Hand-over from today's visit. The customer is a specialist maker of model helicopter accessories who sells through dealers. They want a high-voltage digital micro servo for the swashplate of 380 to 450 size helicopters, 5,000 a year.

**Performance at 8.4 V**
- Stall torque 0.765 N m (7.8 kgf cm), and 750 deg/s unloaded.
- It must hold 0.38 N m. Heavier work comes in strokes with pauses.
- Travel is 60 degrees each way for pulses of 1000 to 2000 µs.
- Lost motion at the output is 1 degree at most, or the rotor head wanders.
- Horn arms run from 10 to 15 mm, and the pushrod loads the output sideways.
- If a crash or a hand forces the horn past its travel, the servo must still know its position.

**What it fits**
- Frame openings are cut for a 23 x 12 mm body, with the lead leaving at one end.
- Four 2 mm screws hold it, on a 28 x 7 mm pattern.
- There is 22 mm of room below the mounting face, and 35 mm overall including the output.
- Horns have a 25-tooth, 4.93 mm spline and an M2.5 centre screw.
- The receiver takes a JR-type three-pole plug and sits up to 150 mm away.
- Each servo may weigh 25 g with its plug.

**Use and service**
- It flies in dry weather, 0 to 40 °C, under constant vibration.
- Dealers want to change a damaged gear set at the counter with a screwdriver and no soldering.
- They also want to recognise the servo at a glance in a built model.

The customer has mills, lathes, grinders, sheet-metal equipment, printers and gear hobbing from module 0.3 upward. Regular suppliers cover plastic, rubber and metal injection moulding, die casting, stamping, die cutting, heat treatment, plating, anodising, circuit boards and the usual catalogue parts.

The designer's answer:

**What 0.765 N m means inside a 12 mm body**

On a 10 mm arm, stall puts 0.765 / 0.010 = 76 N sideways on the output. 750 deg/s is 125 rpm. A small motor turns near 27,000 rpm, so the train needs about 217:1. The 23 x 12 mm opening is the hard limit, as height has some slack.

**The motor takes the full width**

I choose a coreless motor 12 mm across and 14.4 mm long, standing upright at one end. It has 4.3 ohm and 2.75 mN m/A. With 0.2 ohm for bridge and lead it draws 8.4 / 4.5 = 1.87 A stalled and gives 5.0 mN m after its own friction.

The alternative is a normal 1 mm wall on each side and a 10 mm motor. Even if it used all 22 mm below the mounting face, it could be only about 16.5 mm long. That is (10/12)² x 16.5/14.4 = 80% of the volume. If torque follows volume, the output gives about 0.62 N m. A higher ratio would recover torque but lose speed.

So the motor's 12.05 mm bore breaks through both long walls. A slot 3.1 mm wide removes the wall that would be thinner than 0.18 mm. The end wall beside the motor is 0.33 mm.

**Four stages on two pins**

Three stages lose on width. With a last stage of 3.3, the other two need about 8.1 each, or 65 teeth on an 8-tooth pinion. At module 0.3 that wheel is 19.5 mm across. At module 0.15 the second stage's pinion is 0.98 mm across its roots, which leaves less than 0.1 mm round a 0.8 mm pin.

Four spur stages fit: 8:49, 14:50, 8:24 and 10:33, together 216.6:1. The first two are module 0.15, because 50 teeth at module 0.3 would be 15 mm across. The last two are module 0.3.

- Torque: 5.0 mN m x 216.6 x 0.72 for losses = 0.78 N m.
- Free speed: (8.4 - 0.12 x 4.5) / 0.00275 = 2,858 rad/s at the motor, or 756 deg/s at the output.

The first and third gears share a 1.19 mm pin between motor and output. The second gear runs on a 0.79 mm pin that stands on a post over the motor's pinion, and its wheel is dished to sit down over that post. The third wheel lies above the output gear.

**Teeth that carry 155 N**

The last mesh carries 0.765 / 0.00495 = 155 N on a 2.7 mm face. Before any tooth-form factor that is 155 / (2.7 x 0.3) = 191 MPa, which rules out moulded plastic. I use stainless 420 hardened to 52 HRC. Wheel root stress is estimated at 360 to 660 MPa.

The third pinion loads its pin with about 230 N, because both meshes push the same way. It bears at both ends, so the pin sees an estimated 1,100 MPa against a yield of 2,000.

The shop hobs from module 0.3, so the third wheel, both separate pinions and the output gear are hobbed. The first gear and second wheel are metal injection moulded, which suits small teeth at 5,000 a year. The output shaft's blank is moulded too, with spline, stop lug and sensor socket in it. It is then tapped, hobbed, hardened and ground on its journals. The lug reaches 4.45 mm, inside the 4.5 mm root radius, so the hob passes it.

The second and third wheels are pressed on turned-down ends of their pinions' own teeth, so torque passes through tooth flanks.

**Holding the output straight**

The output runs in three ball bearings, two of 5 x 8 x 2 above and one of 3 x 7 x 3 below, whose centre lies 9.9 mm from the middle of the pair. At stall with a 10 mm horn a single upper bearing would take up to 195 N, against its static 120 N. The 9.1 mm boss leaves 0.55 mm round the bearing, so a larger one needs a larger boss, while a second one costs only 2 mm of height. The pair takes up to (170 N of tooth force x 4.55 mm + 76 N x 14.6 mm) / 9.9 mm = 190 N of its 2 x 120 = 240 N, if it shares the load evenly. The lower bearing takes up to (170 N x 5.35 mm + 76 N x 4.7 mm) / 9.9 mm = 128 N of its static 130 N, so all three bearings are to be tested at stall. At 0.38 N m the load halves and all are within rating.

**Knowing the angle after a crash**

A 210-degree potentiometer sits under the output. Its split square end springs in a socket in the shaft, so that joint adds no backlash. The lug meets two blocks on the deck at 100 degrees each way, 5 degrees inside the track's ends. At stall the lug presses with about 190 N.

**Three milled sections**

A moulded plastic case would have to fill a 0.33 mm wall, and it would keep the motor's heat in. Die casting struggles with the same wall, and casting alloys do not take a clean dyed anodising. So all three sections are milled from 6061-T6, with seams at 8 and 19 mm above the base. The middle and top ones are anodised red for recognition, with their bearing and pin seats masked, and the bottom one keeps the colour of aluminium.

The middle section carries the motor, both lower pin seats, the lower bearing, the sensor and the stops. The middle pin's seat is held within a 0.03 mm position zone from the motor's, because that sets the finest mesh. Lips and the backs of the stop blocks locate the top section with 0.03 mm to each wall. The motor and two small ribs locate the bottom one.

The ears are 32 mm over all and 1.5 mm thick, with four 2.5 mm holes and an open slot at each end.

**Board, heat and lead**

The board lies under the motor on a 0.5 mm ledge. Foam tape on the motor's cap, squeezed from 0.6 to 0.4 mm, presses it down. A PET film insulates the floor and leaves 1.2 mm for parts below the board.

Holding 0.38 N m takes up to 0.64 A, or 0.64² x 4.3 = 1.8 W. The bonding compound round the motor leads this into the case. Lifting the same load takes 0.94 A and 3.8 W, so it is for strokes with pauses. The controller is to cut the current back as the coil heats.

Two wires run from the motor to the board and three from the sensor. The 185 mm flat lead leaves through a TPE grommet, which the lower seam squeezes by 0.2 mm to take the pull off the solder joints.

**Assembly and the dealer's counter**

The lower bearing, motor, sensor, pad and board go into the middle section, and all wires are soldered. The bottom closes over them. Then the pins, first gear, second gear, output shaft and third gear drop in from above, greased. The top section follows with its two bearings. Four M1.4 x 22 screws enter from above, with thread lock, and hold 3.9 mm of thread in the bottom.

For a gear change the dealer takes off the horn, removes the four case screws and lifts the gears out by hand. The bottom section is then loose too and must be held, but no wire is disturbed. Before the output shaft goes back, the sensor is centred and the lug turned toward the cable end.

**Check against the brief**

- Stall torque: missed at 40 °C by calculation, and to be tested. The calculated 0.78 N m leaves a margin of only 2%, and that with a cold coil. At 40 °C its resistance is 8% higher and the sum gives 0.72 N m, a miss. Speed has no slack for a higher ratio, so the motor needs a winding of 4.0 ohm or less at the same torque per ampere.
- Speed: to be tested. The calculated 756 deg/s is less than 1% above the target.
- Holding 0.38 N m: not shown. The coil is estimated to stay below 125 °C in still room air, but copper that hot turns the 1.8 W into 2.5 W. At 40 °C its temperature is to be worked out and tested. If the controller has to cut the current there, the motor must give more torque per watt.
- Travel: the mechanism is free to 100 degrees each way. The 60 degrees for 1000 to 2000 µs rest on the controller's firmware, still to be written and tested.
- Position after forcing: met at stall load, as 190 N on about 1 mm² of stop block is 190 MPa, against a yield of 276 for 6061-T6. A crash blow is to be tested.
- Lost motion: estimated at 0.9 degrees, to be tested on first lots, as hardening moves the small bores.
- Side load from a 10 mm horn: met at 0.38 N m. At stall it is to be tested, with 190 N on the upper pair's 240 N if shared evenly, and 128 N on the lower bearing's 130 N.
- Body: met, 23 x 12 mm, with the grommet standing out 4.9 mm where the lead leaves. Depth below the ears is 19.9 mm of 22, and overall height 33 mm of 35.
- Mounting pattern, spline, horn screw and plug: met. The lead is 185 mm for 150.
- Mass: to be weighed. The nominal figure is 24 g. The pieces add up to about 22.4 g with the plug, and the lead and the board's components bring about 2 g more, together 24.4 g of 25.
- Gear change: met, with a screwdriver and no soldering. Neutral should be checked afterwards.
- Recognition: met. A red middle section alone would show only where the frame leaves the body below the ears in view. With the top section red as well, the colour shows on both sides of the frame.
- Vibration and temperature: to be tested. Seams and motor slot are unsealed, which suits dry weather only.

The main weak spot is tooth flank pressure, estimated at 1,700 to 2,300 MPa at the pitch point at stall, and up to 2,600 MPa at the worst point of contact. The gears will not survive endless running there, and the body has no width for larger ones. The gear set is therefore a spare part, but its life stays open: even at 0.38 N m the pitch point sees 1,200 to 1,600 MPa. Before release that life must be calculated and run, and the customer asked what they expect. If it falls short, the gears need a harder steel or wider faces, for which 2 mm of height but only 0.6 g is left.

design.py (build123d, millimetres) builds the pieces and their assembly, and ends with product, the parts list, where each made piece names the folder of its shop programs. Its other words: bodies: what moves as one, the first standing still; joins: how the copies of a body hold; joints: a tree, each at 0 in the pose drawn; stops: copies that meet at the end of a range; couples: gears, screws, belts and cables; cables: drawn only; order: each copy with the way it comes from, and how far; show: about six seconds of the product at work; part_of: the larger machine; yearly: how many are made in a year; spec: the ratings, loads, sizes and flows of such a product; drives: what moves each axis; tolerances: datums, sizes and fits that matter, by piece.

FILE: design.py
"""High-voltage digital micro servo, 23 x 12 x 29.8: coreless motor, four stainless spur stages, three-part aluminium case."""
import math
from collections import namedtuple

from build123d import *


# Case; heights count from its base
LENGTH, WIDTH, CORNER_R = 23, 12, 1
LOWER_SEAM, UPPER_SEAM, TOP_Z, BOSS_Z = 8, 19, 26.9, 29.8
EDGE, EAR_EDGE = 0.2, 0.1
LEAD_IN, FINE_LEAD_IN, THIN_LEAD_IN = 0.3, 0.15, 0.1  # fine: on pin seats and tooth ends; thin: where the wall leaves no more
BOSS_D, BOSS_HOLE = 9.1, 5.3
EAR_SPAN, EAR_Z, EAR_T, EAR_EDGE_START = 32, 19.9, 1.5, 0.4
MOUNT_X, MOUNT_Y, MOUNT_D, MOUNT_SLOT = 28, 7, 2.5, 2  # micro servo mounting pattern, 28 x 7
RECESS_R, RECESS_DEPTH = 1.2, 0.8
SLOT_W, SLOT_BOTTOM, SLOT_TOP = 3.1, 3, 18  # motor slot
SLOT_REACH = 1.6  # of its upper end, over the motor's shoulder
POCKET_R = 1.25  # inside corners
SPIGOT_H, SPIGOT_PLAY = 0.6, 0.03  # lips and ribs that locate the sections

# Screws, M1.4
SCREW_X, SCREW_Y = 20.8, 9.8
SCREW_D, SCREW_PITCH, SCREW_CLEAR = 1.4, 0.3, 1.5
HEAD_D, HEAD_H, HEAD_R = 2, 0.8, 0.45
CROSS_SPAN, CROSS_W, CROSS_DEPTH = 1.35, 0.3, 0.6
CASE_SCREW_L, CASE_THREAD, CASE_DRILL = 22, 4.4, 5.1
SENSOR_SCREW_L, SENSOR_THREAD, SENSOR_DRILL = 2.5, 2.3, 2.8

# Gear train
Teeth = namedtuple("Teeth", "module count shift outside angle thinning rounding", defaults=[0.3])  # rounding: height of the round root, in modules
CUT_PINION_THINNING, CUT_WHEEL_THINNING, MOULDED_THINNING = 0.006, 0.018, 0.018  # off each tooth, for backlash; 0.9 deg of lost motion at the spline, all fits counted
MOTOR_PINION, FIRST_WHEEL = Teeth(0.15, 8, 0.5, 1.6, 20, CUT_PINION_THINNING), Teeth(0.15, 49, -0.3, 7.56, 20, MOULDED_THINNING)  # 7 N at stall, 360 MPa
FIRST_PINION, SECOND_WHEEL = Teeth(0.15, 14, 0.4, 2.52, 20, MOULDED_THINNING), Teeth(0.15, 50, -0.4, 7.68, 20, MOULDED_THINNING)  # 23 N, 660 MPa
SECOND_PINION, THIRD_WHEEL = Teeth(0.3, 8, 0.5, 3.24, 20, CUT_PINION_THINNING), Teeth(0.3, 24, -0.5, 7.5, 20, CUT_WHEEL_THINNING)  # 68 N, 650 MPa
THIRD_PINION, OUTPUT_GEAR = Teeth(0.3, 10, 0.4, 3.8, 25, CUT_PINION_THINNING), Teeth(0.3, 33, -0.25, 10.35, 25, CUT_WHEEL_THINNING)  # 155 N, 610 MPa
# The stresses are the wheels' root tension; the pinions, rims counted, stay under 500 MPa. At stall the flanks bear 1700 to 2300 MPa at the pitch point
STAGES = [(MOTOR_PINION, FIRST_WHEEL), (FIRST_PINION, SECOND_WHEEL), (SECOND_PINION, THIRD_WHEEL), (THIRD_PINION, OUTPUT_GEAR)]
RATIOS = [wheel.count / pinion.count for pinion, wheel in STAGES]  # together 216.6
CENTRES = [pinion.module * ((pinion.count + wheel.count) / 2 + pinion.shift + wheel.shift) for pinion, wheel in STAGES]

# Axes
MOTOR_X = 5.15
MIDDLE_X = MOTOR_X - CENTRES[0]
SECOND_X = MIDDLE_X + CENTRES[1]
OUTPUT_X = MIDDLE_X - CENTRES[3]
TRAVEL, FULL_TRAVEL = 60, 84  # each way from neutral, for pulses of 1000 to 2000 us and of 800 to 2200
STOP_ANGLE = 100  # hard stops, 5 deg inside the ends of the potentiometer's track

# Fits, on the diameter, and axial play
# The gear pins are gauge pins, true to 0.001; the bores are sized by broach, and hardening in air moves one so small by about as much
PIN_PLAY, SEAT_PLAY, JOURNAL_PLAY, PILOT_PLAY, PRESS = 0.01, 0.004, 0.005, 0.01, 0.01
END_PLAY, WHEEL_GAP = 0.1, 0.15
PIN_POSITION = 0.03  # zone for the middle pin's seat, from the motor's: it sets the finest mesh

# Gear stack
# The pins slip into blind seats in deck and cover. The long third pinion bears on its pin at both ends: 230 N at stall, 1100 MPa in the pin, which yields at 2000
Pin = namedtuple("Pin", "x d z length")
MIDDLE_PIN, SECOND_PIN = Pin(MIDDLE_X, 1.2, 17.9, 8.5), Pin(SECOND_X, 0.8, 20.4, 6)
PINS, PIN_EDGE, PIN_FLOAT = [MIDDLE_PIN, SECOND_PIN], 0.1, 0.05
PIN_ROOF = SECOND_PIN.z + SECOND_PIN.length + PIN_FLOAT
FIRST_FACE, SECOND_FACE, THIRD_FACE, OUTPUT_FACE = 0.5, 0.8, 1.65, 2.7
POST_D, POST_Z, POST_BORE, POST_CEILING = 3.6, 21.3, 2.1, 20
WINDOW_D = 7.8  # the post is cut back to this circle, so that the first gear lifts past it
THRUST_D, THRUST_H = 2.4, 0.1  # bosses that keep the wheels off deck and roof
FIRST_GEAR_Z = UPPER_SEAM + THRUST_H
SECOND_GEAR_Z = FIRST_GEAR_Z + FIRST_FACE + WHEEL_GAP
OUTPUT_GEAR_Z = SECOND_GEAR_Z + SECOND_FACE + WHEEL_GAP  # the third pinion starts here too
THIRD_GEAR_Z = OUTPUT_GEAR_Z + OUTPUT_FACE + WHEEL_GAP
GEAR_TOP = THIRD_GEAR_Z + THIRD_FACE
PIN_BOSS_Z = GEAR_TOP + END_PLAY
ROOF_Z = PIN_BOSS_Z + THRUST_H  # of the gear room; the two upper bearings start here
DISH_D, DISH_DEPTH, HUB_D, HUB_H = 4, 1.65, 5.2, 3
GEAR_ROOM_W, LIP_T, LIP_X = 10.6, 0.5, 7.9

# Each wheel is pressed on its pinion's turned-down teeth, tight on their flanks
Stub = namedtuple("Stub", "d pilot length")
SECOND_STUB, THIRD_STUB = Stub(2.7, 2.15, SECOND_GEAR_Z + HUB_H - POST_Z), Stub(3.3, 2.6, THIRD_FACE)
SECOND_PINION_L, THIRD_PINION_L, STUB_PLAY = GEAR_TOP - POST_Z, GEAR_TOP - OUTPUT_GEAR_Z, 0.04

# End stops: a lug under the output gear meets two blocks on the deck, 190 N at stall
LUG_W, LUG_REACH = 2, 4.45
STOP_L, STOP_Y, STOP_Z = 4.1, 3.4, OUTPUT_GEAR_Z - WHEEL_GAP

# Bearings MR85, open, and 683, whose shields keep the gears' grease off the potentiometer: bore, outside, width, ring thickness
# At stall with a 10 mm horn the lower one takes up to 128 N of its static 130, and the two upper ones, the largest that the boss holds, 190 of their 240 together; half that at rated torque
Bearing = namedtuple("Bearing", "bore outside width ring")
UPPER_BEARING, LOWER_BEARING = Bearing(5, 8, 2, 0.4), Bearing(3, 7, 3, 0.5)
CAGE_GAP, CAGE_SUNK, RING_EDGE, RACE_DEPTH = 0.05, 0.15, 0.08, 0.15
RELIEF_D, RELIEF_DEPTH = 7.2, 0.05
LOWER_BEARING_Z, SEAT_TOP = UPPER_SEAM - LOWER_BEARING.width, ROOF_Z + 2 * UPPER_BEARING.width
UPPER_SEAT, LOWER_SEAT = UPPER_BEARING.outside - PRESS, LOWER_BEARING.outside - PRESS

# Output shaft: 25T servo spline on 4.93, tapped M2.5 for the horn screw
SPLINE, SPLINE_TOP, SPLINE_EDGE = Teeth(0.19, 25, 0, 4.93, 30, 0.01, 0.1), 33, 0.4
SPLINE_Z = 29.5
HORN_SCREW_D, HORN_PITCH, HORN_MOUTH = 2.5, 0.45, 3
HORN_THREAD, HORN_DRILL = 3.5, 4.4
SHAFT_Z, SHAFT_HUB_D, SHOULDER_D = 15.7, 3.9, 5.35  # the third wheel drops past the shoulder
SOCKET, SOCKET_DEPTH = 1.4, 2  # square socket for the sensor

# Coreless motor 12 x 14.4
MOTOR_D, MOTOR_Z, CAN_L, CAN_R, CAP_L, CAP_EDGE = 12, 17.6, 13.6, 0.7, 0.8, 0.25
MOTOR_BORE = 12.05  # bonded seat
MOTOR_SHAFT_D, MOTOR_SHAFT_L, MOTOR_PINION_L, MOTOR_PINION_TOP = MOTOR_PINION.outside, 14.5, 1.1, 19.8
NOSE_D, NOSE_H = 3, 0.6  # the nose centres the motor
PIP_X, PIP_D, PIP_H, PIP_HOLE = 3.5, 1, 0.5, 1.1  # a pip on its face clocks it
MOTOR_LEAD_X, MOTOR_LEAD_Y = 2.8, 2.5  # from the motor's axis
CAP_Z = MOTOR_Z - CAN_L - CAP_L

# Potentiometer and its room
SENSOR_Z, SENSOR_L, SENSOR_W, SENSOR_H = 12.5, 7, 5.6, 2.4
FLANGE_T, FLANGE_W, SENSOR_SCREW_Y = 0.7, 2.2, 8.2
PILOT_D, PILOT_H = 5, 0.9
ROTOR_D, ROTOR_PLAY = 2, 0.03
# Its split end grips the socket with the heads of two long prongs, so that the reading has no backlash: 4.7 N and 290 MPa in each, good for 6 N mm
PRONG_L, PRONG_STEM, PRONG_HEAD = 3.7, 1.3, 0.6
PRONG_SLIT, PRONG_SPREAD, PRONG_PLAY = 0.3, 0.08, 0.06
TAG_X, TAG_Y, TAG_PITCH, TAG_W, TAG_T, TAG_L = 0, 2.2, 1.2, 0.6, 0.2, 1
SENSOR_WALL, SENSOR_ROOM_R, MOTOR_WALL = 0.55, 4.6, 0.5

# Bottom cavity, board, pad and film
BOTTOM_WALL, CAVITY_R, CAVITY_END = 0.95, 3.1, 7.1
FLOOR_Z, BOARD_Z, LEDGE = 0.7, 2, 0.5
RIB_X, RIB_L = -4, 4
BOARD_T, BOARD_PLAY, WIRE_HOLE, SENSOR_WIRE_HOLE = 0.8, 0.2, 0.7, 0.5
LEAD_PAD_X, LEAD_PAD_PITCH = -2.3, 2
SENSOR_PAD_Y, MOTOR_PAD_X, MOTOR_PAD_Y = 3.8, 3, 3.6
FILM_T, FILM_PLAY = 0.1, 0.25
PAD_X, PAD_L, PAD_W, PAD_T = 2.5, 4, 6, 0.6  # foam tape under the motor's cap; the bottom case squeezes it by a third

# Grommet and lead
WIRE_D, INNER_WIRE_D = 1.2, 0.6
GROMMET_Z, GROMMET_R, COLLAR_R = 7, 0.3, 0.45
PARTING_W, PARTING_H = 0.12, 0.06  # the mould's seam along both sides
GROMMET_COLLAR = (1.3, 5.6, 3.2)  # length, width, height
GROMMET_NOSE, GROMMET_ROOT, GROMMET_TIP = 3.6, (5.1, 2.7), (4.8, 2.4)
NOTCH_W, NOTCH_H, GROMMET_FLANGE = 4.8, 2 * (LOWER_SEAM - GROMMET_Z), 0.7
GROMMET_SQUEEZE = 0.2  # the seam closes its neck on the lead and takes the pull off the joints
PLUG_L, PLUG_W, PLUG_T, PLUG_PITCH, PLUG_KEY = 14, 7.9, 2.7, 2.54, 0.7  # JR servo plug, three poles at 2.54
PLUG_X, PLUG_Y = -28, -14  # the lead is drawn a quarter of its 185

UP = (Align.CENTER, Align.CENTER, Align.MIN)
DOWN = (Align.CENTER, Align.CENTER, Align.MAX)
SCREW_PLACES = [(sx * SCREW_X / 2, sy * SCREW_Y / 2) for sx, sy in ((-1, -1), (1, -1), (1, 1), (-1, 1))]
MOUNT_PLACES = [(sx * MOUNT_X / 2, sy * MOUNT_Y / 2) for sx, sy in ((-1, -1), (1, -1), (1, 1), (-1, 1))]
CAVITY_CORNERS = [(BOTTOM_WALL + CAVITY_R - LENGTH / 2, side * (WIDTH / 2 - BOTTOM_WALL - CAVITY_R)) for side in (-1, 1)]
SENSOR_SCREW_PLACES = [(OUTPUT_X, side * SENSOR_SCREW_Y / 2) for side in (-1, 1)]
LEAD_PADS = [(LEAD_PAD_X, k * LEAD_PAD_PITCH) for k in (-1, 0, 1)]  # signal, supply, ground
SENSOR_PADS = [(OUTPUT_X + TAG_X + k * TAG_PITCH, SENSOR_PAD_Y) for k in (-1, 0, 1)]  # 3.3 V, wiper, ground
MOTOR_PADS = [(MOTOR_PAD_X, side * MOTOR_PAD_Y) for side in (-1, 1)]


def level(z):
    return Plane.XY.offset(z)


def edges_at(builder, z):
    return builder.edges().filter_by_position(Axis.Z, z - 1e-4, z + 1e-4).filter_by(Plane.XY)


def rim_at(builder, z, d):
    """The round edge of that diameter at that height."""
    return edges_at(builder, z).filter_by(GeomType.CIRCLE).filter_by(lambda edge: abs(2 * edge.radius - d) < 1e-4)


def mouth_at(builder, z, outline):
    """The edges at that height that lie on the outline."""
    return edges_at(builder, z).filter_by(lambda edge: outline.wire().distance_to((edge @ 0.5) - Vector(0, 0, z)) < 1e-4)


def seat_d(pin):
    return pin.d - PIN_PLAY + SEAT_PLAY


def root_d(teeth):
    return teeth.module * (teeth.count - 2.5 + 2 * teeth.shift)


def gear_outline(teeth):
    """Involute teeth with round roots, one of them on +X."""
    pressure, pitch_r = math.radians(teeth.angle), teeth.module * teeth.count / 2
    base, root, tip = pitch_r * math.cos(pressure), root_d(teeth) / 2, teeth.outside / 2
    involute = lambda angle: math.tan(angle) - angle
    at_base = (math.pi / 2 + 2 * teeth.shift * math.tan(pressure) - teeth.thinning / teeth.module) / teeth.count + involute(pressure)
    half = lambda r: at_base - involute(math.acos(min(base / r, 1)))
    polar = lambda r, angle: (r * math.cos(angle), r * math.sin(angle))
    foot, step = max(base, root + teeth.rounding * teeth.module), 2 * math.pi / teeth.count
    radii = [foot + (tip - foot) * share for share in (0, 0.08, 0.28, 0.6, 1)]
    with BuildLine() as tooth:
        for side in (-1, 1):
            Spline([polar(r, side * half(r)) for r in radii])
        ThreePointArc(polar(tip, -half(tip)), polar(tip, 0), polar(tip, half(tip)))
        ThreePointArc(polar(foot, half(foot)), polar(root, step / 2), polar(foot, step - half(foot)))
    with BuildSketch() as outline:
        make_face([edge.rotate(Axis.Z, k * 360 / teeth.count) for k in range(teeth.count) for edge in tooth.edges()])
    return outline.sketch


def stub_hole_outline(pinion, stub):
    """The hole in a wheel for its pinion's turned-down teeth."""
    with BuildSketch() as outline:
        add(gear_outline(pinion._replace(outside=stub.d + STUB_PLAY, thinning=pinion.thinning + PRESS)))
        Circle(stub.pilot / 2)
    return outline.sketch


def tooth_end(d, z, way, size=FINE_LEAD_IN):
    """The section of a chamfer over the ends of teeth; way is 1 at an upper end and -1 at a lower one."""
    with BuildSketch(Plane.XZ) as section:
        Polygon((d / 2 - size, z), (d / 2 + size, z - 2 * way * size), (d / 2 + size, z), align=None)
    return section.sketch


def in_mesh(teeth, turn, toward, mate):
    """The turn at which the mate, lying in the direction toward, meshes with a gear that stands at turn."""
    return toward + 180 - (180 - teeth.count * (toward - turn)) / mate.count


# Outlines of the case


def body_outline():
    with BuildSketch() as outline:
        RectangleRounded(LENGTH, WIDTH, CORNER_R)
    return outline.sketch


def ear_outline():
    with BuildSketch() as outline:
        RectangleRounded(EAR_SPAN, WIDTH, CORNER_R)
        with GridLocations(EAR_SPAN, 0, 2, 1):
            SlotCenterToCenter(EAR_SPAN - MOUNT_X, MOUNT_SLOT, mode=Mode.SUBTRACT)
    return outline.sketch


def recess_outline():
    """The four screw recesses, open toward the corners."""
    with BuildSketch() as outline:
        with GridLocations(SCREW_X + 2 * RECESS_R, SCREW_Y + 2 * RECESS_R, 2, 2):
            RectangleRounded(4 * RECESS_R, 4 * RECESS_R, RECESS_R)
    return outline.sketch


def gear_room_outline(inset=0.0):
    with BuildSketch() as outline:
        with Locations(((OUTPUT_X + SECOND_X) / 2, 0)):
            SlotCenterToCenter(SECOND_X - OUTPUT_X, GEAR_ROOM_W - 2 * inset)
    return outline.sketch


def lip_outline():
    """One lip at each end of the gear room."""
    with BuildSketch() as outline:
        add(gear_room_outline(SPIGOT_PLAY))
        add(gear_room_outline(SPIGOT_PLAY + LIP_T), mode=Mode.SUBTRACT)
        Rectangle(2 * LIP_X, WIDTH, mode=Mode.SUBTRACT)
    return outline.sketch


def stop_outline():
    """Two blocks, each with the face that the lug meets; their backs locate the top case."""
    with BuildSketch() as outline:
        with Locations((OUTPUT_X, STOP_Y)):
            Rectangle(STOP_L, GEAR_ROOM_W / 2 - SPIGOT_PLAY - STOP_Y, align=Align.MIN)
        with Locations(Location((OUTPUT_X, 0), 180 - STOP_ANGLE)):
            Rectangle(2 * WIDTH, LUG_W, mode=Mode.SUBTRACT)
        mirror(about=Plane.XZ)
    return outline.sketch


def post_outline():
    with BuildSketch() as outline:
        with Locations((SECOND_X, 0)):
            Circle(POST_D / 2)
        with Locations((MIDDLE_X, 0)):
            Circle(WINDOW_D / 2, mode=Mode.SUBTRACT)
    return outline.sketch


def slot_top_outline():
    with BuildSketch() as outline:
        with Locations((MOTOR_X, 0)), GridLocations(0, WIDTH, 1, 2):
            RectangleRounded(SLOT_W, 2 * SLOT_REACH, POCKET_R)
    return outline.sketch


def motor_seat_outline():
    """The motor's bore, which opens through both long walls."""
    with BuildSketch() as outline:
        with Locations((MOTOR_X, 0)):
            Circle(MOTOR_BORE / 2)
            Rectangle(SLOT_W, 2 * WIDTH)
    return outline.sketch


def sensor_room_outline():
    with BuildSketch() as outline:
        RectangleRounded(LENGTH - 2 * SENSOR_WALL, WIDTH - 2 * SENSOR_WALL, SENSOR_ROOM_R)
        split(bisect_by=Plane.YZ.offset(MOTOR_X), keep=Keep.BOTTOM)
        with Locations((MOTOR_X, 0)):
            Circle(MOTOR_BORE / 2 + MOTOR_WALL, mode=Mode.SUBTRACT)
        fillet(outline.vertices().group_by(Axis.X)[-1], POCKET_R)
    return outline.sketch


def cavity_outline(inset=0.0):
    """The board's room in the bottom case."""
    start, end = -LENGTH / 2 + BOTTOM_WALL + inset, CAVITY_END - inset
    with BuildSketch() as outline:
        with Locations(((start + end) / 2, 0)):
            Rectangle(end - start, WIDTH - 2 * (BOTTOM_WALL + inset))
        cable_end, motor_end = outline.vertices().group_by(Axis.X)
        fillet(cable_end, CAVITY_R - inset)
        fillet(outline.vertices().group_by(Axis.X)[-1], POCKET_R - inset)
    return outline.sketch


def floor_outline(inset=0.0):
    """The room under the ledges of board and motor."""
    inset += LEDGE
    with BuildSketch() as outline:
        add(cavity_outline(inset))
        split(bisect_by=Plane.YZ.offset(MOTOR_X), keep=Keep.BOTTOM)
        with Locations((MOTOR_X, 0)):
            Circle(WIDTH / 2 - BOTTOM_WALL - inset)
    return outline.sketch


def rib_outline():
    inner, outer = WIDTH / 2 - BOTTOM_WALL, WIDTH / 2 - SENSOR_WALL - SPIGOT_PLAY
    with BuildSketch() as outline:
        with Locations((RIB_X, 0)), GridLocations(0, inner + outer, 1, 2):
            Rectangle(RIB_L, outer - inner)
    return outline.sketch


# Made pieces


def make_top_case():
    with BuildPart() as case:
        with BuildSketch(level(UPPER_SEAM)):
            add(body_outline())
        extrude(amount=TOP_Z - UPPER_SEAM)
        with BuildSketch(level(TOP_Z)):
            add(recess_outline())
        extrude(amount=-RECESS_DEPTH, mode=Mode.SUBTRACT)
        chamfer(edges_at(case, TOP_Z), EDGE)
        with Locations((OUTPUT_X, 0, TOP_Z)):
            Cylinder(BOSS_D / 2, BOSS_Z - TOP_Z, align=UP)
        chamfer(edges_at(case, BOSS_Z), EDGE)
        with BuildSketch(level(EAR_Z)):
            add(ear_outline())
            with Locations(MOUNT_PLACES):
                Circle(MOUNT_D / 2, mode=Mode.SUBTRACT)
        extrude(amount=EAR_T)
        with BuildPart(mode=Mode.SUBTRACT):  # the ears' broken edges
            with BuildSketch(level(EAR_Z)):
                add(ear_outline())
                Rectangle(LENGTH + 2 * EAR_EDGE_START, 2 * WIDTH, mode=Mode.SUBTRACT)
            extrude(amount=EAR_T)
            with BuildPart(mode=Mode.SUBTRACT) as kept:
                with BuildSketch(level(EAR_Z)):
                    add(ear_outline())
                extrude(amount=EAR_T)
                chamfer(edges_at(kept, EAR_Z + EAR_T), EAR_EDGE)
        with Locations([(x, y, EAR_Z + EAR_T) for x, y in MOUNT_PLACES]):
            Cone(MOUNT_D / 2, MOUNT_D / 2 + EAR_EDGE, EAR_EDGE, align=DOWN, mode=Mode.SUBTRACT)
        # Gear room, with a thrust boss round each pin seat
        with BuildSketch(level(UPPER_SEAM)):
            add(gear_room_outline())
        extrude(amount=ROOF_Z - UPPER_SEAM, mode=Mode.SUBTRACT)
        chamfer(mouth_at(case, UPPER_SEAM, gear_room_outline()), LEAD_IN)
        for pin in PINS:
            with Locations((pin.x, 0, PIN_BOSS_Z)):
                Cylinder(THRUST_D / 2, THRUST_H, align=UP)
                Cylinder(seat_d(pin) / 2, PIN_ROOF - PIN_BOSS_Z, align=UP, mode=Mode.SUBTRACT)
            chamfer(rim_at(case, PIN_BOSS_Z, seat_d(pin)), FINE_LEAD_IN)
        # Bearing seat; both bearings stay in the cover, whose shoulder meets the outer ring only
        with Locations((OUTPUT_X, 0, ROOF_Z)):
            Cylinder(UPPER_SEAT / 2, SEAT_TOP - ROOF_Z, align=UP, mode=Mode.SUBTRACT)
            Cylinder(RELIEF_D / 2, SEAT_TOP + RELIEF_DEPTH - ROOF_Z, align=UP, mode=Mode.SUBTRACT)
            Cylinder(BOSS_HOLE / 2, BOSS_Z - ROOF_Z, align=UP, mode=Mode.SUBTRACT)
        chamfer(rim_at(case, ROOF_Z, UPPER_SEAT), LEAD_IN)
        with Locations([(x, y, TOP_Z) for x, y in SCREW_PLACES]):
            Hole(SCREW_CLEAR / 2)
    return case.part


def make_middle_case():
    with BuildPart() as case:
        with BuildSketch(level(LOWER_SEAM)):
            add(body_outline())
        extrude(amount=UPPER_SEAM - LOWER_SEAM)
        with BuildSketch(level(LOWER_SEAM)):
            add(motor_seat_outline())
        extrude(amount=MOTOR_Z - LOWER_SEAM, mode=Mode.SUBTRACT)
        with BuildSketch(level(MOTOR_Z)):
            add(slot_top_outline())
        extrude(amount=SLOT_TOP - MOTOR_Z, mode=Mode.SUBTRACT)
        with Locations((MOTOR_X, 0, LOWER_SEAM)):
            Cone(MOTOR_BORE / 2 + THIN_LEAD_IN, MOTOR_BORE / 2, THIN_LEAD_IN, align=UP, mode=Mode.SUBTRACT)
        with BuildSketch(level(LOWER_SEAM)):
            add(sensor_room_outline())
        extrude(amount=SENSOR_Z - LOWER_SEAM, mode=Mode.SUBTRACT)
        chamfer(mouth_at(case, LOWER_SEAM, sensor_room_outline()), EDGE)
        # On the deck: lips that locate the top case, end stops, and the post that carries the second pin over the motor's pinion
        for outline, top in ((lip_outline(), UPPER_SEAM + SPIGOT_H), (stop_outline(), STOP_Z), (post_outline(), POST_Z)):
            with BuildSketch(level(UPPER_SEAM)):
                add(outline)
            extrude(amount=top - UPPER_SEAM)
        with Locations((MIDDLE_X, 0, UPPER_SEAM)):
            Cylinder(THRUST_D / 2, THRUST_H, align=UP)
        for pin, top in ((MIDDLE_PIN, FIRST_GEAR_Z), (SECOND_PIN, POST_Z)):
            with Locations((pin.x, 0, top)):
                Cylinder(seat_d(pin) / 2, top - pin.z, align=DOWN, mode=Mode.SUBTRACT)
            chamfer(rim_at(case, top, seat_d(pin)), FINE_LEAD_IN)
        # Seats of the motor's nose and pip, and room for its pinion
        with Locations((MOTOR_X, 0, MOTOR_Z)):
            Cylinder(NOSE_D / 2, NOSE_H + END_PLAY, align=UP, mode=Mode.SUBTRACT)
            Cylinder(POST_BORE / 2, POST_CEILING - MOTOR_Z, align=UP, mode=Mode.SUBTRACT)
        chamfer(rim_at(case, MOTOR_Z, NOSE_D), FINE_LEAD_IN)
        with Locations((MOTOR_X + PIP_X, 0, MOTOR_Z)):
            Cylinder(PIP_HOLE / 2, PIP_H + END_PLAY, align=UP, mode=Mode.SUBTRACT)
        # Lower bearing seat, sensor pilot and sensor screws
        with Locations((OUTPUT_X, 0, UPPER_SEAM)):
            CounterBoreHole(PILOT_D / 2, LOWER_SEAT / 2, LOWER_BEARING.width)
        chamfer(rim_at(case, UPPER_SEAM, LOWER_SEAT), EDGE)
        chamfer(rim_at(case, SENSOR_Z, PILOT_D), LEAD_IN)
        with Locations([(x, y, SENSOR_Z) for x, y in SENSOR_SCREW_PLACES]):
            Cylinder(SCREW_D / 2, SENSOR_THREAD, align=UP, mode=Mode.SUBTRACT)
            Cylinder((SCREW_D - SCREW_PITCH) / 2, SENSOR_DRILL, align=UP, mode=Mode.SUBTRACT)
        with Locations([(x, y, UPPER_SEAM) for x, y in SCREW_PLACES]):
            Hole(SCREW_CLEAR / 2)
    return case.part


def make_bottom_case():
    with BuildPart() as case:
        with BuildSketch():
            add(body_outline())
        extrude(amount=LOWER_SEAM)
        chamfer(edges_at(case, 0), EDGE)
        for outline, z in ((motor_seat_outline(), SLOT_BOTTOM), (cavity_outline(), BOARD_Z), (floor_outline(), FLOOR_Z)):
            with BuildSketch(level(LOWER_SEAM)):
                add(outline)
            extrude(amount=z - LOWER_SEAM, mode=Mode.SUBTRACT)
        with BuildSketch(level(LOWER_SEAM)):
            add(rib_outline())
        extrude(amount=SPIGOT_H)
        with Locations((-LENGTH / 2, 0, GROMMET_Z)):  # grommet notch
            Box(4 * BOTTOM_WALL, NOTCH_W, NOTCH_H, mode=Mode.SUBTRACT)
        # Lead-ins for the motor's cap, and on ribs and corners for the board
        with Locations((MOTOR_X, 0, LOWER_SEAM)):
            Cone(MOTOR_BORE / 2, MOTOR_BORE / 2 + THIN_LEAD_IN, THIN_LEAD_IN, align=DOWN, mode=Mode.SUBTRACT)
        chamfer(mouth_at(case, LOWER_SEAM + SPIGOT_H, cavity_outline()), EDGE)
        for x, y in CAVITY_CORNERS:
            with Locations((x, y, LOWER_SEAM)):
                Cone(CAVITY_R - EDGE, CAVITY_R + EDGE, 2 * EDGE, align=DOWN, mode=Mode.SUBTRACT)
        with Locations([(x, y, LOWER_SEAM) for x, y in SCREW_PLACES]):
            CounterBoreHole((SCREW_D - SCREW_PITCH) / 2, SCREW_D / 2, CASE_THREAD, CASE_DRILL)
    return case.part


def shaft_steps():
    """The output shaft from its lower end: diameter, and the height where that diameter ends."""
    steps = [(LOWER_BEARING.bore - JOURNAL_PLAY, UPPER_SEAM), (SHAFT_HUB_D, OUTPUT_GEAR_Z), (OUTPUT_GEAR.outside, OUTPUT_GEAR_Z + OUTPUT_FACE),
             (SHOULDER_D, ROOF_Z - END_PLAY), (UPPER_BEARING.bore - JOURNAL_PLAY, SPLINE_Z), (SPLINE.outside, SPLINE_TOP)]
    return [(d, z - SHAFT_Z) for d, z in steps]


def make_output_shaft():
    """Gear, stop lug, journals and spline in one piece."""
    steps = shaft_steps()
    (_, hub_start), (_, gear_start), (_, gear_end), *_, (_, top) = steps
    toothed = {teeth.outside: teeth for teeth in (OUTPUT_GEAR, SPLINE)}
    with BuildPart() as shaft:
        for (_, start), (d, end) in zip([(0, 0), *steps], steps):
            with BuildSketch(level(start)):
                add(gear_outline(toothed[d])) if d in toothed else Circle(d / 2)
            extrude(amount=end - start)
        with BuildSketch(level(gear_start)):  # stop lug, inside the roots, where the hob passes it
            Rectangle(2 * LUG_REACH, LUG_W, align=(Align.MAX, Align.CENTER))
            Circle(LUG_REACH, mode=Mode.INTERSECT)
        extrude(amount=hub_start + WHEEL_GAP - gear_start)
        chamfer(edges_at(shaft, 0), LEAD_IN)
        revolve(tooth_end(OUTPUT_GEAR.outside, gear_end, 1), Axis.Z, mode=Mode.SUBTRACT)
        revolve(tooth_end(SPLINE.outside, top, 1, SPLINE_EDGE), Axis.Z, mode=Mode.SUBTRACT)
        with Locations((0, 0, top)):
            CounterSinkHole(HORN_SCREW_D / 2, HORN_MOUTH / 2, HORN_THREAD, 90)
            Hole((HORN_SCREW_D - HORN_PITCH) / 2, HORN_DRILL)
        Box(SOCKET, SOCKET, SOCKET_DEPTH, align=UP, mode=Mode.SUBTRACT)
        Cone(SOCKET / 2 + LEAD_IN + THIN_LEAD_IN, SOCKET / 2 - THIN_LEAD_IN, LEAD_IN + 2 * THIN_LEAD_IN, align=UP, mode=Mode.SUBTRACT)
    return shaft.part


def make_first_gear():
    length = OUTPUT_GEAR_Z - FIRST_GEAR_Z
    with BuildPart() as gear:
        extrude(gear_outline(FIRST_WHEEL), FIRST_FACE)
        with BuildSketch(level(FIRST_FACE)):
            add(gear_outline(FIRST_PINION))
        extrude(amount=length - FIRST_FACE)
        revolve(tooth_end(FIRST_PINION.outside, length, 1, THIN_LEAD_IN), Axis.Z, mode=Mode.SUBTRACT)
        Hole(MIDDLE_PIN.d / 2)
        chamfer(rim_at(gear, 0, MIDDLE_PIN.d), THIN_LEAD_IN)
    return gear.part


def make_second_gear():
    """Dished, so that the wheel sits down over the post."""
    with BuildPart() as gear:
        extrude(gear_outline(SECOND_WHEEL), SECOND_FACE)
        Cylinder(HUB_D / 2, HUB_H, align=UP)
        Cylinder(DISH_D / 2, DISH_DEPTH, align=UP, mode=Mode.SUBTRACT)
        extrude(stub_hole_outline(SECOND_PINION, SECOND_STUB), HUB_H, mode=Mode.SUBTRACT)
        with Locations((0, 0, HUB_H)):
            CounterSinkHole(SECOND_STUB.pilot / 4, SECOND_STUB.d / 2 + THIN_LEAD_IN, counter_sink_angle=90)
    return gear.part


def make_third_gear():
    """The wheel lies over the output gear."""
    with BuildPart() as gear:
        extrude(gear_outline(THIRD_WHEEL), THIRD_FACE)
        revolve(tooth_end(THIRD_WHEEL.outside, 0, -1), Axis.Z, mode=Mode.SUBTRACT)
        extrude(stub_hole_outline(THIRD_PINION, THIRD_STUB), THIRD_FACE, mode=Mode.SUBTRACT)
        with Locations(-Plane.XY):
            CounterSinkHole(THIRD_STUB.pilot / 4, THIRD_STUB.d / 2 + THIN_LEAD_IN, counter_sink_angle=90)
    return gear.part


def stub_pinion(teeth, stub, length, pin):
    """The turned-down end is the upper one; the full teeth are the wheel's shoulder."""
    with BuildPart() as pinion:
        extrude(gear_outline(teeth), length)
        with BuildSketch(level(length)):
            Circle(teeth.outside)
            Circle(stub.d / 2, mode=Mode.SUBTRACT)
        extrude(amount=-stub.length, mode=Mode.SUBTRACT)
        revolve(tooth_end(teeth.outside, 0, -1), Axis.Z, mode=Mode.SUBTRACT)
        revolve(tooth_end(stub.d, length, 1), Axis.Z, mode=Mode.SUBTRACT)
        Hole(pin.d / 2)
        chamfer(rim_at(pinion, 0, pin.d) + rim_at(pinion, length, pin.d), THIN_LEAD_IN)
    return pinion.part


def make_second_pinion():
    return stub_pinion(SECOND_PINION, SECOND_STUB, SECOND_PINION_L, SECOND_PIN)


def make_third_pinion():
    return stub_pinion(THIRD_PINION, THIRD_STUB, THIRD_PINION_L, MIDDLE_PIN)


def make_grommet():
    """Its origin lies on the case's end face, in the middle of the lead."""
    collar_l, collar_w, collar_h = GROMMET_COLLAR
    with BuildPart() as grommet:
        for x, size in ((-collar_l, GROMMET_ROOT), (-collar_l - GROMMET_NOSE, GROMMET_TIP)):
            with BuildSketch(Plane.YZ.offset(x)):
                RectangleRounded(*size, GROMMET_R)
        loft()
        fillet(grommet.edges().group_by(Axis.X)[0], GROMMET_R / 2)
        with BuildSketch(Plane.YZ):
            RectangleRounded(collar_w, collar_h, COLLAR_R)
        extrude(amount=-collar_l)
        fillet(grommet.faces().filter_by(Plane.YZ).sort_by(Axis.X)[1].outer_wire().edges(), 2 * GROMMET_R / 3)
        with BuildSketch():  # parting seam
            side = [(0, collar_w / 2), (GROMMET_R / 2 - collar_l, collar_w / 2), (-collar_l - PARTING_H, GROMMET_ROOT[0] / 2), (GROMMET_R / 2 - collar_l - GROMMET_NOSE, GROMMET_TIP[0] / 2)]
            Polygon(*[(x, y + PARTING_H) for x, y in side], *[(x, -y - PARTING_H) for x, y in side[::-1]], align=None)
        extrude(amount=PARTING_W / 2, both=True)
        with BuildSketch(Plane.YZ):  # neck
            Rectangle(NOTCH_W, NOTCH_H + GROMMET_SQUEEZE)
        extrude(amount=BOTTOM_WALL)
        with BuildSketch(Plane.YZ.offset(BOTTOM_WALL)):  # inner flange
            RectangleRounded(NOTCH_W, collar_h, GROMMET_R)
        extrude(amount=GROMMET_FLANGE)
        with BuildSketch(Plane.YZ):
            SlotOverall(3 * WIRE_D, WIRE_D)
        extrude(amount=LENGTH, both=True, mode=Mode.SUBTRACT)
    return grommet.part


def make_control_board():
    with BuildPart() as board:
        with BuildSketch():
            add(cavity_outline(BOARD_PLAY))
            with Locations(LEAD_PADS):
                Circle(WIRE_HOLE / 2, mode=Mode.SUBTRACT)
            with Locations(SENSOR_PADS):
                Circle(SENSOR_WIRE_HOLE / 2, mode=Mode.SUBTRACT)
        extrude(amount=BOARD_T)
    return board.part


def make_board_pad():
    with BuildPart() as pad:
        with BuildSketch():
            RectangleRounded(PAD_L, PAD_W, CORNER_R)
        extrude(amount=PAD_T)
    return pad.part


def make_insulating_film():
    with BuildPart() as film:
        with BuildSketch():
            add(floor_outline(FILM_PLAY))
        extrude(amount=FILM_T)
    return film.part


# Bought pieces


def make_motor_can():
    """The front face lies on z = 0."""
    with BuildPart() as can:
        Cylinder(MOTOR_D / 2, CAN_L, align=DOWN)
        fillet(edges_at(can, 0), CAN_R)
        Cylinder((NOSE_D - PILOT_PLAY) / 2, NOSE_H, align=UP)
        with Locations((PIP_X, 0, 0)):
            Cylinder(PIP_D / 2, PIP_H, align=UP)
        chamfer(edges_at(can, NOSE_H) + edges_at(can, PIP_H), THIN_LEAD_IN)
        Hole(MOTOR_SHAFT_D / 2 + ROTOR_PLAY, CAN_L - 1)
    return can.part


def make_motor_cap():
    with BuildPart() as cap:
        Cylinder(MOTOR_D / 2, CAP_L, align=UP)
        chamfer(edges_at(cap, 0), CAP_EDGE)
    return cap.part


def make_motor_shaft():
    """The pinion is cut in its end, which lies on z = 0; the cutter's run-out is left off."""
    with BuildPart() as shaft:
        with Locations((0, 0, -MOTOR_PINION_L)):
            Cylinder(MOTOR_SHAFT_D / 2, MOTOR_SHAFT_L - MOTOR_PINION_L, align=DOWN)
        extrude(gear_outline(MOTOR_PINION), -MOTOR_PINION_L)
        revolve(tooth_end(MOTOR_SHAFT_D, 0, 1), Axis.Z, mode=Mode.SUBTRACT)
    return shaft.part


def make_sensor_body():
    """The mounting face lies on z = 0."""
    with BuildPart() as body:
        with BuildSketch():
            RectangleRounded(SENSOR_L, SENSOR_W, CORNER_R / 2)
        extrude(amount=-SENSOR_H)
        with BuildSketch():
            SlotCenterToCenter(SENSOR_SCREW_Y, FLANGE_W, rotation=90)
            with GridLocations(0, SENSOR_SCREW_Y, 1, 2):
                Circle(SCREW_CLEAR / 2, mode=Mode.SUBTRACT)
        extrude(amount=-FLANGE_T)
        Cylinder((PILOT_D - PILOT_PLAY) / 2, PILOT_H, align=UP)
        chamfer(edges_at(body, PILOT_H), FINE_LEAD_IN)
        Hole(ROTOR_D / 2 + ROTOR_PLAY, SENSOR_H - FLANGE_T)
        with Locations((TAG_X, TAG_Y, -SENSOR_H)), GridLocations(TAG_PITCH, 0, 3, 1):
            Box(TAG_W, TAG_T, TAG_L, align=DOWN)
    return body.part


def make_sensor_shaft():
    """The prongs are drawn free; their stems clear the socket."""
    shoulder = PILOT_H + END_PLAY
    with BuildPart() as shaft:
        with Locations((0, 0, shoulder)):
            Cylinder(ROTOR_D / 2, PILOT_H + SENSOR_H - FLANGE_T, align=DOWN)
            Box(PRONG_STEM, SOCKET - PRONG_PLAY, PRONG_L, align=UP)
        with Locations((0, 0, shoulder + PRONG_L)):
            Box(SOCKET + PRONG_SPREAD, SOCKET - PRONG_PLAY, PRONG_HEAD, align=DOWN)
        chamfer(shaft.edges().group_by(Axis.Z)[-1], LEAD_IN)
        with Locations((0, 0, shoulder)):
            Box(PRONG_SLIT, ROTOR_D, PRONG_L, align=UP, mode=Mode.SUBTRACT)
    return shaft.part


def ball_track(size):
    """The radius of the balls' circle, and that of a ball."""
    return (size.outside + size.bore) / 4, (size.outside - size.bore) / 4 - size.ring + RACE_DEPTH


def inner_ring(size):
    with BuildPart() as ring:
        Cylinder(size.bore / 2 + size.ring, size.width, align=UP)
        Hole(size.bore / 2)
        chamfer(rim_at(ring, 0, size.bore) + rim_at(ring, size.width, size.bore), RING_EDGE)
        with Locations((0, 0, size.width / 2)):
            Torus(*ball_track(size), mode=Mode.SUBTRACT)
    return ring.part


def outer_ring(size):
    """The balls and their cage are one band, which runs in the inner ring's race."""
    circle, ball = ball_track(size)
    with BuildPart() as ring:
        Cylinder(size.outside / 2, size.width, align=UP)
        chamfer(ring.edges().filter_by(GeomType.CIRCLE), RING_EDGE)
        with Locations((0, 0, 0), (0, 0, size.width)):
            Cylinder(size.outside / 2 - size.ring, 2 * CAGE_SUNK, mode=Mode.SUBTRACT)
        Hole(size.bore / 2 + size.ring + CAGE_GAP)
        with Locations((0, 0, size.width / 2)):
            Torus(circle, ball - JOURNAL_PLAY)
    return ring.part


def make_upper_bearing_inner():
    return inner_ring(UPPER_BEARING)


def make_upper_bearing_outer():
    return outer_ring(UPPER_BEARING)


def make_lower_bearing_inner():
    return inner_ring(LOWER_BEARING)


def make_lower_bearing_outer():
    return outer_ring(LOWER_BEARING)


def gear_pin(size):
    with BuildPart() as pin:
        Cylinder((size.d - PIN_PLAY) / 2, size.length, align=UP)
        chamfer(pin.edges().filter_by(GeomType.CIRCLE), PIN_EDGE)
    return pin.part


def make_middle_pin():
    return gear_pin(MIDDLE_PIN)


def make_second_pin():
    return gear_pin(SECOND_PIN)


def pan_screw(length):
    with BuildPart() as screw:
        Cylinder(HEAD_D / 2, HEAD_H, align=UP)
        fillet(edges_at(screw, HEAD_H), HEAD_R)
        Cylinder(SCREW_D / 2, length, align=DOWN)
        chamfer(edges_at(screw, -length), FINE_LEAD_IN)
        for plane in (Plane.XZ, Plane.YZ):  # cross recess
            with BuildSketch(plane):
                Polygon((-CROSS_SPAN / 2, HEAD_H), (-CROSS_W / 2, HEAD_H - CROSS_DEPTH), (CROSS_W / 2, HEAD_H - CROSS_DEPTH), (CROSS_SPAN / 2, HEAD_H), align=None)
            extrude(amount=CROSS_W / 2, both=True, mode=Mode.SUBTRACT)
        with Locations((0, 0, HEAD_H)):
            Cone(CROSS_W / 3, CROSS_SPAN / 3, CROSS_DEPTH, align=DOWN, mode=Mode.SUBTRACT)
    return screw.part


def make_case_screw():
    return pan_screw(CASE_SCREW_L)


def make_sensor_screw():
    return pan_screw(SENSOR_SCREW_L)


def make_plug():
    """The wires enter at y = 0; two chamfered edges key it."""
    with BuildPart() as plug:
        Box(PLUG_W, PLUG_L, PLUG_T, align=(Align.CENTER, Align.MAX, Align.MIN))
        chamfer(plug.edges().filter_by(Axis.Y).group_by(Axis.Z)[0], PLUG_KEY)
        for y, side in ((0, WIRE_D + 0.4), (PLUG_L, 1)):  # wire entries, pin entries
            with BuildSketch(Plane.XZ.offset(y)):
                with Locations((0, PLUG_T / 2)), GridLocations(PLUG_PITCH, 0, 3, 1):
                    Rectangle(side, side)
            extrude(amount=PLUG_L / 5, both=True, mode=Mode.SUBTRACT)
        with Locations((0, -PLUG_L / 2, PLUG_T)), GridLocations(PLUG_PITCH, 0, 3, 1):  # windows of the contacts' latches
            Box(WIRE_D, PLUG_L / 5, PLUG_KEY, mode=Mode.SUBTRACT)
    return plug.part

if __name__ == "__main__":
    case_screw, sensor_screw = make_case_screw(), make_sensor_screw()
    third_turn = in_mesh(OUTPUT_GEAR, 0, 0, THIRD_PINION)
    second_turn = in_mesh(THIRD_WHEEL, third_turn, 0, SECOND_PINION)
    first_turn = in_mesh(SECOND_WHEEL, second_turn, 180, FIRST_PINION)
    motor_turn = in_mesh(FIRST_WHEEL, first_turn, 0, MOTOR_PINION)
    assembly = Compound(children=[
        Location((0, 0, 0)) * make_middle_case(),  # Middle case-1
        Location((0, 0, 0)) * make_top_case(),  # Top case-1
        Location((0, 0, 0)) * make_bottom_case(),  # Bottom case-1
        *[Location((x, y, TOP_Z - RECESS_DEPTH), 45) * case_screw for x, y in SCREW_PLACES],  # Case screw
        Location((MOTOR_X, 0, MOTOR_Z)) * make_motor_can(),  # Motor can-1
        Location((MOTOR_X, 0, CAP_Z)) * make_motor_cap(),  # Motor cap-1
        Location((MOTOR_X, 0, MOTOR_PINION_TOP), motor_turn) * make_motor_shaft(),  # Motor shaft-1
        Location((MIDDLE_X, 0, MIDDLE_PIN.z)) * make_middle_pin(),  # Middle pin-1
        Location((SECOND_X, 0, SECOND_PIN.z)) * make_second_pin(),  # Second pin-1
        Location((MIDDLE_X, 0, FIRST_GEAR_Z), first_turn) * make_first_gear(),  # First gear-1
        Location((SECOND_X, 0, SECOND_GEAR_Z), second_turn) * make_second_gear(),  # Second gear-1
        Location((SECOND_X, 0, GEAR_TOP), (180, 0, -second_turn)) * make_second_pinion(),  # Second pinion-1
        Location((MIDDLE_X, 0, THIRD_GEAR_Z), third_turn) * make_third_gear(),  # Third gear-1
        Location((MIDDLE_X, 0, OUTPUT_GEAR_Z), third_turn) * make_third_pinion(),  # Third pinion-1
        Location((OUTPUT_X, 0, SHAFT_Z)) * make_output_shaft(),  # Output shaft-1
        Location((OUTPUT_X, 0, ROOF_Z)) * make_upper_bearing_inner(),  # Upper bearing inner-1
        Location((OUTPUT_X, 0, ROOF_Z + UPPER_BEARING.width)) * make_upper_bearing_inner(),  # Upper bearing inner-2
        Location((OUTPUT_X, 0, ROOF_Z)) * make_upper_bearing_outer(),  # Upper bearing outer-1
        Location((OUTPUT_X, 0, ROOF_Z + UPPER_BEARING.width)) * make_upper_bearing_outer(),  # Upper bearing outer-2
        Location((OUTPUT_X, 0, LOWER_BEARING_Z)) * make_lower_bearing_inner(),  # Lower bearing inner-1
        Location((OUTPUT_X, 0, LOWER_BEARING_Z)) * make_lower_bearing_outer(),  # Lower bearing outer-1
        Location((OUTPUT_X, 0, SENSOR_Z)) * make_sensor_body(),  # Sensor body-1
        Location((OUTPUT_X, 0, SENSOR_Z)) * make_sensor_shaft(),  # Sensor shaft-1
        *[Location((x, y, SENSOR_Z - FLANGE_T), (180, 0, 0)) * sensor_screw for x, y in SENSOR_SCREW_PLACES],  # Sensor screw
        Location((0, 0, FLOOR_Z)) * make_insulating_film(),  # Insulating film-1
        Location((0, 0, BOARD_Z)) * make_control_board(),  # Control board-1
        Location((PAD_X, 0, BOARD_Z + BOARD_T)) * make_board_pad(),  # Board pad-1
        Location((-LENGTH / 2, 0, GROMMET_Z)) * make_grommet(),  # Grommet-1
        Location((PLUG_X, PLUG_Y, 0)) * make_plug(),  # Plug-1
    ])


def lead_wire(k, colour):
    """One core of the flat lead, from its hole in the board through the grommet to the plug; k counts from the middle one."""
    x, y = LEAD_PADS[k + 1]
    bend, tip = GROMMET_Z - BOARD_Z - BOARD_T, -LENGTH / 2 - GROMMET_COLLAR[0] - GROMMET_NOSE
    return {"d": WIRE_D, "finish": colour, "through": [
        ["case", [x, y, BOARD_Z + BOARD_T], [0, 0, 1]],
        ["case", [x - bend, k * WIRE_D, GROMMET_Z], [-1, 0, 0]],
        ["case", [tip + 1, k * WIRE_D, GROMMET_Z], [-1, 0, 0]],
        ["case", [tip - 3, k * WIRE_D - 0.6, GROMMET_Z - 0.9], [-1, -0.35, -0.4]],
        ["case", [PLUG_X - k * WIRE_D, PLUG_Y / 2 - 1, PLUG_T], [-0.2, -1, -0.35]],
        ["case", [PLUG_X - k * PLUG_PITCH, PLUG_Y - 1, PLUG_T / 2], [0, -1, 0]]]}


def sensor_wire(k, colour):
    x, y = SENSOR_PADS[k]
    return {"d": INNER_WIRE_D, "finish": colour, "through": [
        ["case", [x, TAG_Y, SENSOR_Z - SENSOR_H - TAG_L], [0, 0, -1]],
        ["case", [x, y, BOARD_Z + BOARD_T], [0, 0, -1]]]}


def motor_wire(k, colour):
    x, y = MOTOR_PADS[k]
    bend, lead_y = 3 * INNER_WIRE_D, math.copysign(MOTOR_LEAD_Y, y)
    return {"d": INNER_WIRE_D, "finish": colour, "through": [
        ["case", [MOTOR_X + MOTOR_LEAD_X, lead_y, CAP_Z], [0, 0, -1]],
        ["case", [MOTOR_X + MOTOR_LEAD_X - bend, lead_y, CAP_Z - bend], [-1, 0, 0]],
        ["case", [x, y, BOARD_Z - INNER_WIRE_D / 2], [-1, 0, 0]]]}


def screw_thread(length):
    return [{"male": True, "d": SCREW_D, "pitch": SCREW_PITCH, "from": [0, 0, 0], "to": [0, 0, -length]}]


def hinge(name, x):
    return {"name": name, "type": "hinge", "on": "case", "moves": name, "at": [x, 0, UPPER_SEAM], "axis": [0, 0, 1]}


ABOVE, BELOW = [0, 0, 1], [0, 0, -1]
STALL = 0.765  # N m, 7.8 kgf cm
MOTOR_OHMS = 4.3
MOTOR = f"coreless DC motor 12 x 15 with hobbed steel pinion, module 0.15, 8 teeth; 8.4 V, {MOTOR_OHMS} ohm, 2.75 mN m/A, 28400 rpm at 0.05 A, stall 5.2 mN m at 1.95 A"
SENSOR = "servo potentiometer 5k linear over 210 deg, 7 x 5.6, split square shaft 1.4"
product = {
    "name": "High-voltage digital micro servo",
    "yearly": 5000,
    "pieces": {
        "Top case": {"folder": "top_case", "material": "aluminium 6061-T6", "finish": "#d2385f anodised aluminium"},  # bearing and pin seats masked, here and in the middle case
        "Middle case": {"folder": "middle_case", "material": "aluminium 6061-T6", "finish": "#d2385f anodised aluminium"},
        "Bottom case": {"folder": "bottom_case", "material": "aluminium 6061-T6", "finish": "aluminium"},
        "Output shaft": {"folder": "output_shaft", "material": "stainless steel 420", "finish": "stainless steel"},
        "First gear": {"folder": "first_gear", "material": "stainless steel 420", "finish": "stainless steel"},
        "Second gear": {"folder": "second_gear", "material": "stainless steel 420", "finish": "stainless steel"},
        "Second pinion": {"folder": "second_pinion", "material": "stainless steel 420", "finish": "stainless steel"},
        "Third pinion": {"folder": "third_pinion", "material": "stainless steel 420", "finish": "stainless steel"},
        "Third gear": {"folder": "third_gear", "material": "stainless steel 420", "finish": "stainless steel"},
        "Grommet": {"folder": "grommet", "material": "TPE", "finish": "black rubber"},
        "Control board": {"folder": "control_board", "material": "FR4", "finish": "green plastic"},
        "Board pad": {"folder": "board_pad", "material": "foam", "finish": "black rubber"},
        "Insulating film": {"folder": "insulating_film", "material": "PET", "finish": "#c98a1e plastic"},
        "Motor can": {"bought": MOTOR, "material": "steel, nickel plated", "finish": "nickel", "grams": 6.7},
        "Motor cap": {"bought": MOTOR, "material": "PBT-GF30", "finish": "black plastic", "grams": 0.25},
        "Motor shaft": {"bought": MOTOR, "material": "stainless steel", "finish": "steel", "grams": 0.22},  # the coil that turns with it is weighed with the can
        "Sensor body": {"bought": SENSOR, "material": "PBT-GF30", "finish": "black plastic", "grams": 0.25},
        "Sensor shaft": {"bought": SENSOR, "material": "phosphor bronze", "finish": "bronze", "grams": 0.12},
        "Upper bearing inner": {"bought": "open ball bearing MR85, 5 x 8 x 2", "material": "bearing steel 100Cr6", "finish": "steel", "grams": 0.1},
        "Upper bearing outer": {"bought": "open ball bearing MR85, 5 x 8 x 2", "material": "bearing steel 100Cr6", "finish": "steel", "grams": 0.17},
        "Lower bearing inner": {"bought": "shielded ball bearing 683, 3 x 7 x 3", "material": "bearing steel 100Cr6", "finish": "steel", "grams": 0.12},
        "Lower bearing outer": {"bought": "shielded ball bearing 683, 3 x 7 x 3", "material": "bearing steel 100Cr6", "finish": "steel", "grams": 0.33},
        "Middle pin": {"bought": "hardened and ground gauge pin 1.19 x 8.5, 60 HRC", "material": "bearing steel 100Cr6", "finish": "steel", "grams": 0.07},
        "Second pin": {"bought": "hardened and ground gauge pin 0.79 x 6, 60 HRC", "material": "bearing steel 100Cr6", "finish": "steel", "grams": 0.02},
        "Case screw": {"bought": "pan head screw M1.4 x 22, cross recess PH000", "material": "steel, nickel plated", "finish": "nickel", "grams": 0.24, "threads": screw_thread(CASE_SCREW_L)},
        "Sensor screw": {"bought": "pan head screw M1.4 x 2.5, cross recess PH000", "material": "steel, nickel plated", "finish": "nickel", "grams": 0.03, "threads": screw_thread(SENSOR_SCREW_L)},
        "Plug": {"bought": "JR servo plug for supply and signal, 8.4 V 3 A, 3 poles at 2.54, crimped on a flat lead of 26 AWG", "material": "PA6", "finish": "black plastic", "grams": 0.45},
    },
    "bodies": {
        "case": ["Middle case-1"],
        "output": ["Output shaft-1", "Upper bearing inner-1", "Upper bearing inner-2", "Lower bearing inner-1", "Sensor shaft-1"],  # the inner rings are slip fits, taken round by their load
        "third gear": ["Third gear-1", "Third pinion-1"],
        "second gear": ["Second gear-1", "Second pinion-1"],
        "first gear": ["First gear-1"],
        "rotor": ["Motor shaft-1"],
    },
    "joins": [
        ["Motor can-1", "Middle case-1", "glue"],  # retaining compound, which also leads the motor's heat into the case
        ["Second gear-1", "Second pinion-1", "press"],
        ["Third gear-1", "Third pinion-1", "press"],
        ["Upper bearing outer-1", "Top case-1", "press"],
        ["Upper bearing outer-2", "Top case-1", "press"],
        ["Lower bearing outer-1", "Middle case-1", "press"],
        ["Insulating film-1", "Bottom case-1", "glue"],  # film and pad are self-adhesive
        ["Board pad-1", "Motor cap-1", "glue"],
        ["Control board-1", "Board pad-1", "glue"],
    ],
    "joints": [
        {**hinge("output", OUTPUT_X), "range": [-STOP_ANGLE, STOP_ANGLE]},
        hinge("third gear", MIDDLE_X),
        hinge("second gear", SECOND_X),
        hinge("first gear", MIDDLE_X),
        hinge("rotor", MOTOR_X),
    ],
    "stops": [{"joint": "output", "at": side * STOP_ANGLE, "between": ["Output shaft-1", "Middle case-1"]} for side in (-1, 1)],
    "couples": [
        {"follows": "third gear", "drive": "output", "ratio": -RATIOS[3], "between": ["Third pinion-1", "Output shaft-1"]},
        {"follows": "second gear", "drive": "third gear", "ratio": -RATIOS[2], "between": ["Second pinion-1", "Third gear-1"]},
        {"follows": "first gear", "drive": "second gear", "ratio": -RATIOS[1], "between": ["First gear-1", "Second gear-1"]},
        {"follows": "rotor", "drive": "first gear", "ratio": -RATIOS[0], "between": ["Motor shaft-1", "First gear-1"]},
    ],
    # With 0.2 ohm of bridge and lead the motor stalls at 1.87 A: 5.0 mN m x 216.6 x 0.72 for teeth and pins = 0.78 N m. Running free at 0.12 A it gives 756 deg/s.
    "drives": [{"joint": "output", "by": ["Motor can-1", "Motor shaft-1"], "rated": 0.38, "peak": STALL, "speed": 750, "brake": False}],
    # Supply: 4.8 to 8.4 V from the receiver, 0.12 A running free, 0.94 A at rated torque and 1.9 A stalled, by the lead's red and brown cores to J1.
    # 3.3 V, 15 mA, from the regulator U2: microcontroller U1 and potentiometer.
    # Command: the yellow core, through R1 to U1.
    # Motor: H-bridge Q1 to Q4, 5 A or more each, the low sides rated at 3 V on the gate, by two wires from the pads M1; its current returns through the shunt R8.
    # Potentiometer: three wires to the holes RV1, the wiper to U1's converter; R9 pulls an open wiper below the range between the stops.
    # U1 is to close the loop, cut the current back by the coil's heat (the shunt's reading and its own temperature sensor),
    # and let the motor coast when the pulses stop or the wiper opens; its firmware is left out
    "cables": [
        lead_wire(-1, "#e6b80f plastic"), lead_wire(0, "#e23c3c plastic"), lead_wire(1, "#6b4a42 plastic"),
        sensor_wire(0, "red plastic"), sensor_wire(1, "white plastic"), sensor_wire(2, "black plastic"),
        motor_wire(0, "red plastic"), motor_wire(1, "blue plastic"),
    ],
    "order": [
        {"put": ["Middle case-1"]},
        {"put": ["Lower bearing outer-1", "Lower bearing inner-1"], "from": ABOVE, "travel": 6},
        {"put": ["Motor can-1", "Motor cap-1", "Motor shaft-1"], "from": BELOW, "travel": 14},
        {"put": ["Sensor body-1", "Sensor shaft-1"], "from": BELOW, "travel": 18},
        {"put": ["Sensor screw-1", "Sensor screw-2"], "from": BELOW, "travel": 16},  # with thread lock
        {"put": ["Board pad-1"], "from": BELOW, "travel": 4},
        {"put": ["Control board-1"], "from": BELOW, "travel": 6},  # all eight wires are soldered now, from below
        {"put": ["Grommet-1"], "from": BELOW, "travel": 7},  # it and the plug are on the lead before that is soldered
        {"put": ["Plug-1"], "from": [0, -1, 0], "travel": 10},
        {"group": "bottom", "steps": [{"put": ["Bottom case-1"]}, {"put": ["Insulating film-1"], "from": ABOVE, "travel": 9}]},
        {"put": ["@bottom"], "from": BELOW, "travel": 8},
        {"put": ["Middle pin-1", "Second pin-1"], "from": ABOVE, "travel": 6},  # from here on all drops in greased, one after the other, and lifts out by hand
        {"put": ["First gear-1"], "from": ABOVE, "travel": 9},
        {"group": "second", "steps": [{"put": ["Second gear-1"]}, {"put": ["Second pinion-1"], "from": ABOVE, "travel": 3}]},
        {"put": ["@second"], "from": ABOVE, "travel": 8},
        {"put": ["Output shaft-1"], "from": ABOVE, "travel": 11},  # the lug toward the cable end, the potentiometer centred
        {"group": "third", "steps": [{"put": ["Third pinion-1"]}, {"put": ["Third gear-1"], "from": ABOVE, "travel": 3}]},
        {"put": ["@third"], "from": ABOVE, "travel": 14},
        {"group": "cover", "steps": [{"put": ["Top case-1"]}, {"put": ["Upper bearing outer-2", "Upper bearing inner-2"], "from": BELOW, "travel": 12}, {"put": ["Upper bearing outer-1", "Upper bearing inner-1"], "from": BELOW, "travel": 10}]},
        {"put": ["@cover"], "from": ABOVE, "travel": 16},
        {"put": [f"Case screw-{n}" for n in (1, 2, 3, 4)], "from": ABOVE, "travel": 28},  # with thread lock
    ],
    "show": [
        {"move": {"output": TRAVEL}, "seconds": 0.8},
        {"move": {"output": -TRAVEL}, "seconds": 1.2},
        {"move": {"output": FULL_TRAVEL}, "seconds": 1.5},
        {"move": {"output": -FULL_TRAVEL}, "seconds": 1.7},
        {"move": {"output": 0}, "seconds": 0.8},
    ],
    "tolerances": {"Middle case": {  # datums: the upper seam, the motor's seat and the lower bearing's
        "general": "ISO 2768-mK",
        "datums": [[0, WIDTH / 2 - EDGE, UPPER_SEAM], [MOTOR_X, 0, (LOWER_SEAM + MOTOR_Z) / 2], [OUTPUT_X, 0, (LOWER_BEARING_Z + UPPER_SEAM) / 2]],
        "features": [{"at": [MIDDLE_X, 0, (MIDDLE_PIN.z + UPPER_SEAM) / 2], "d": seat_d(MIDDLE_PIN), "position": PIN_POSITION}]}},
    "part_of": "model helicopter",  # whose receiver feeds and commands it, and whose horn goes on the spline
    "spec": {"grams": 24, "volts": 8.4, "mates": [["Output shaft-1", "M2.5"]], "loads": [{"joint": "output", "newton_metres": STALL}]},
}
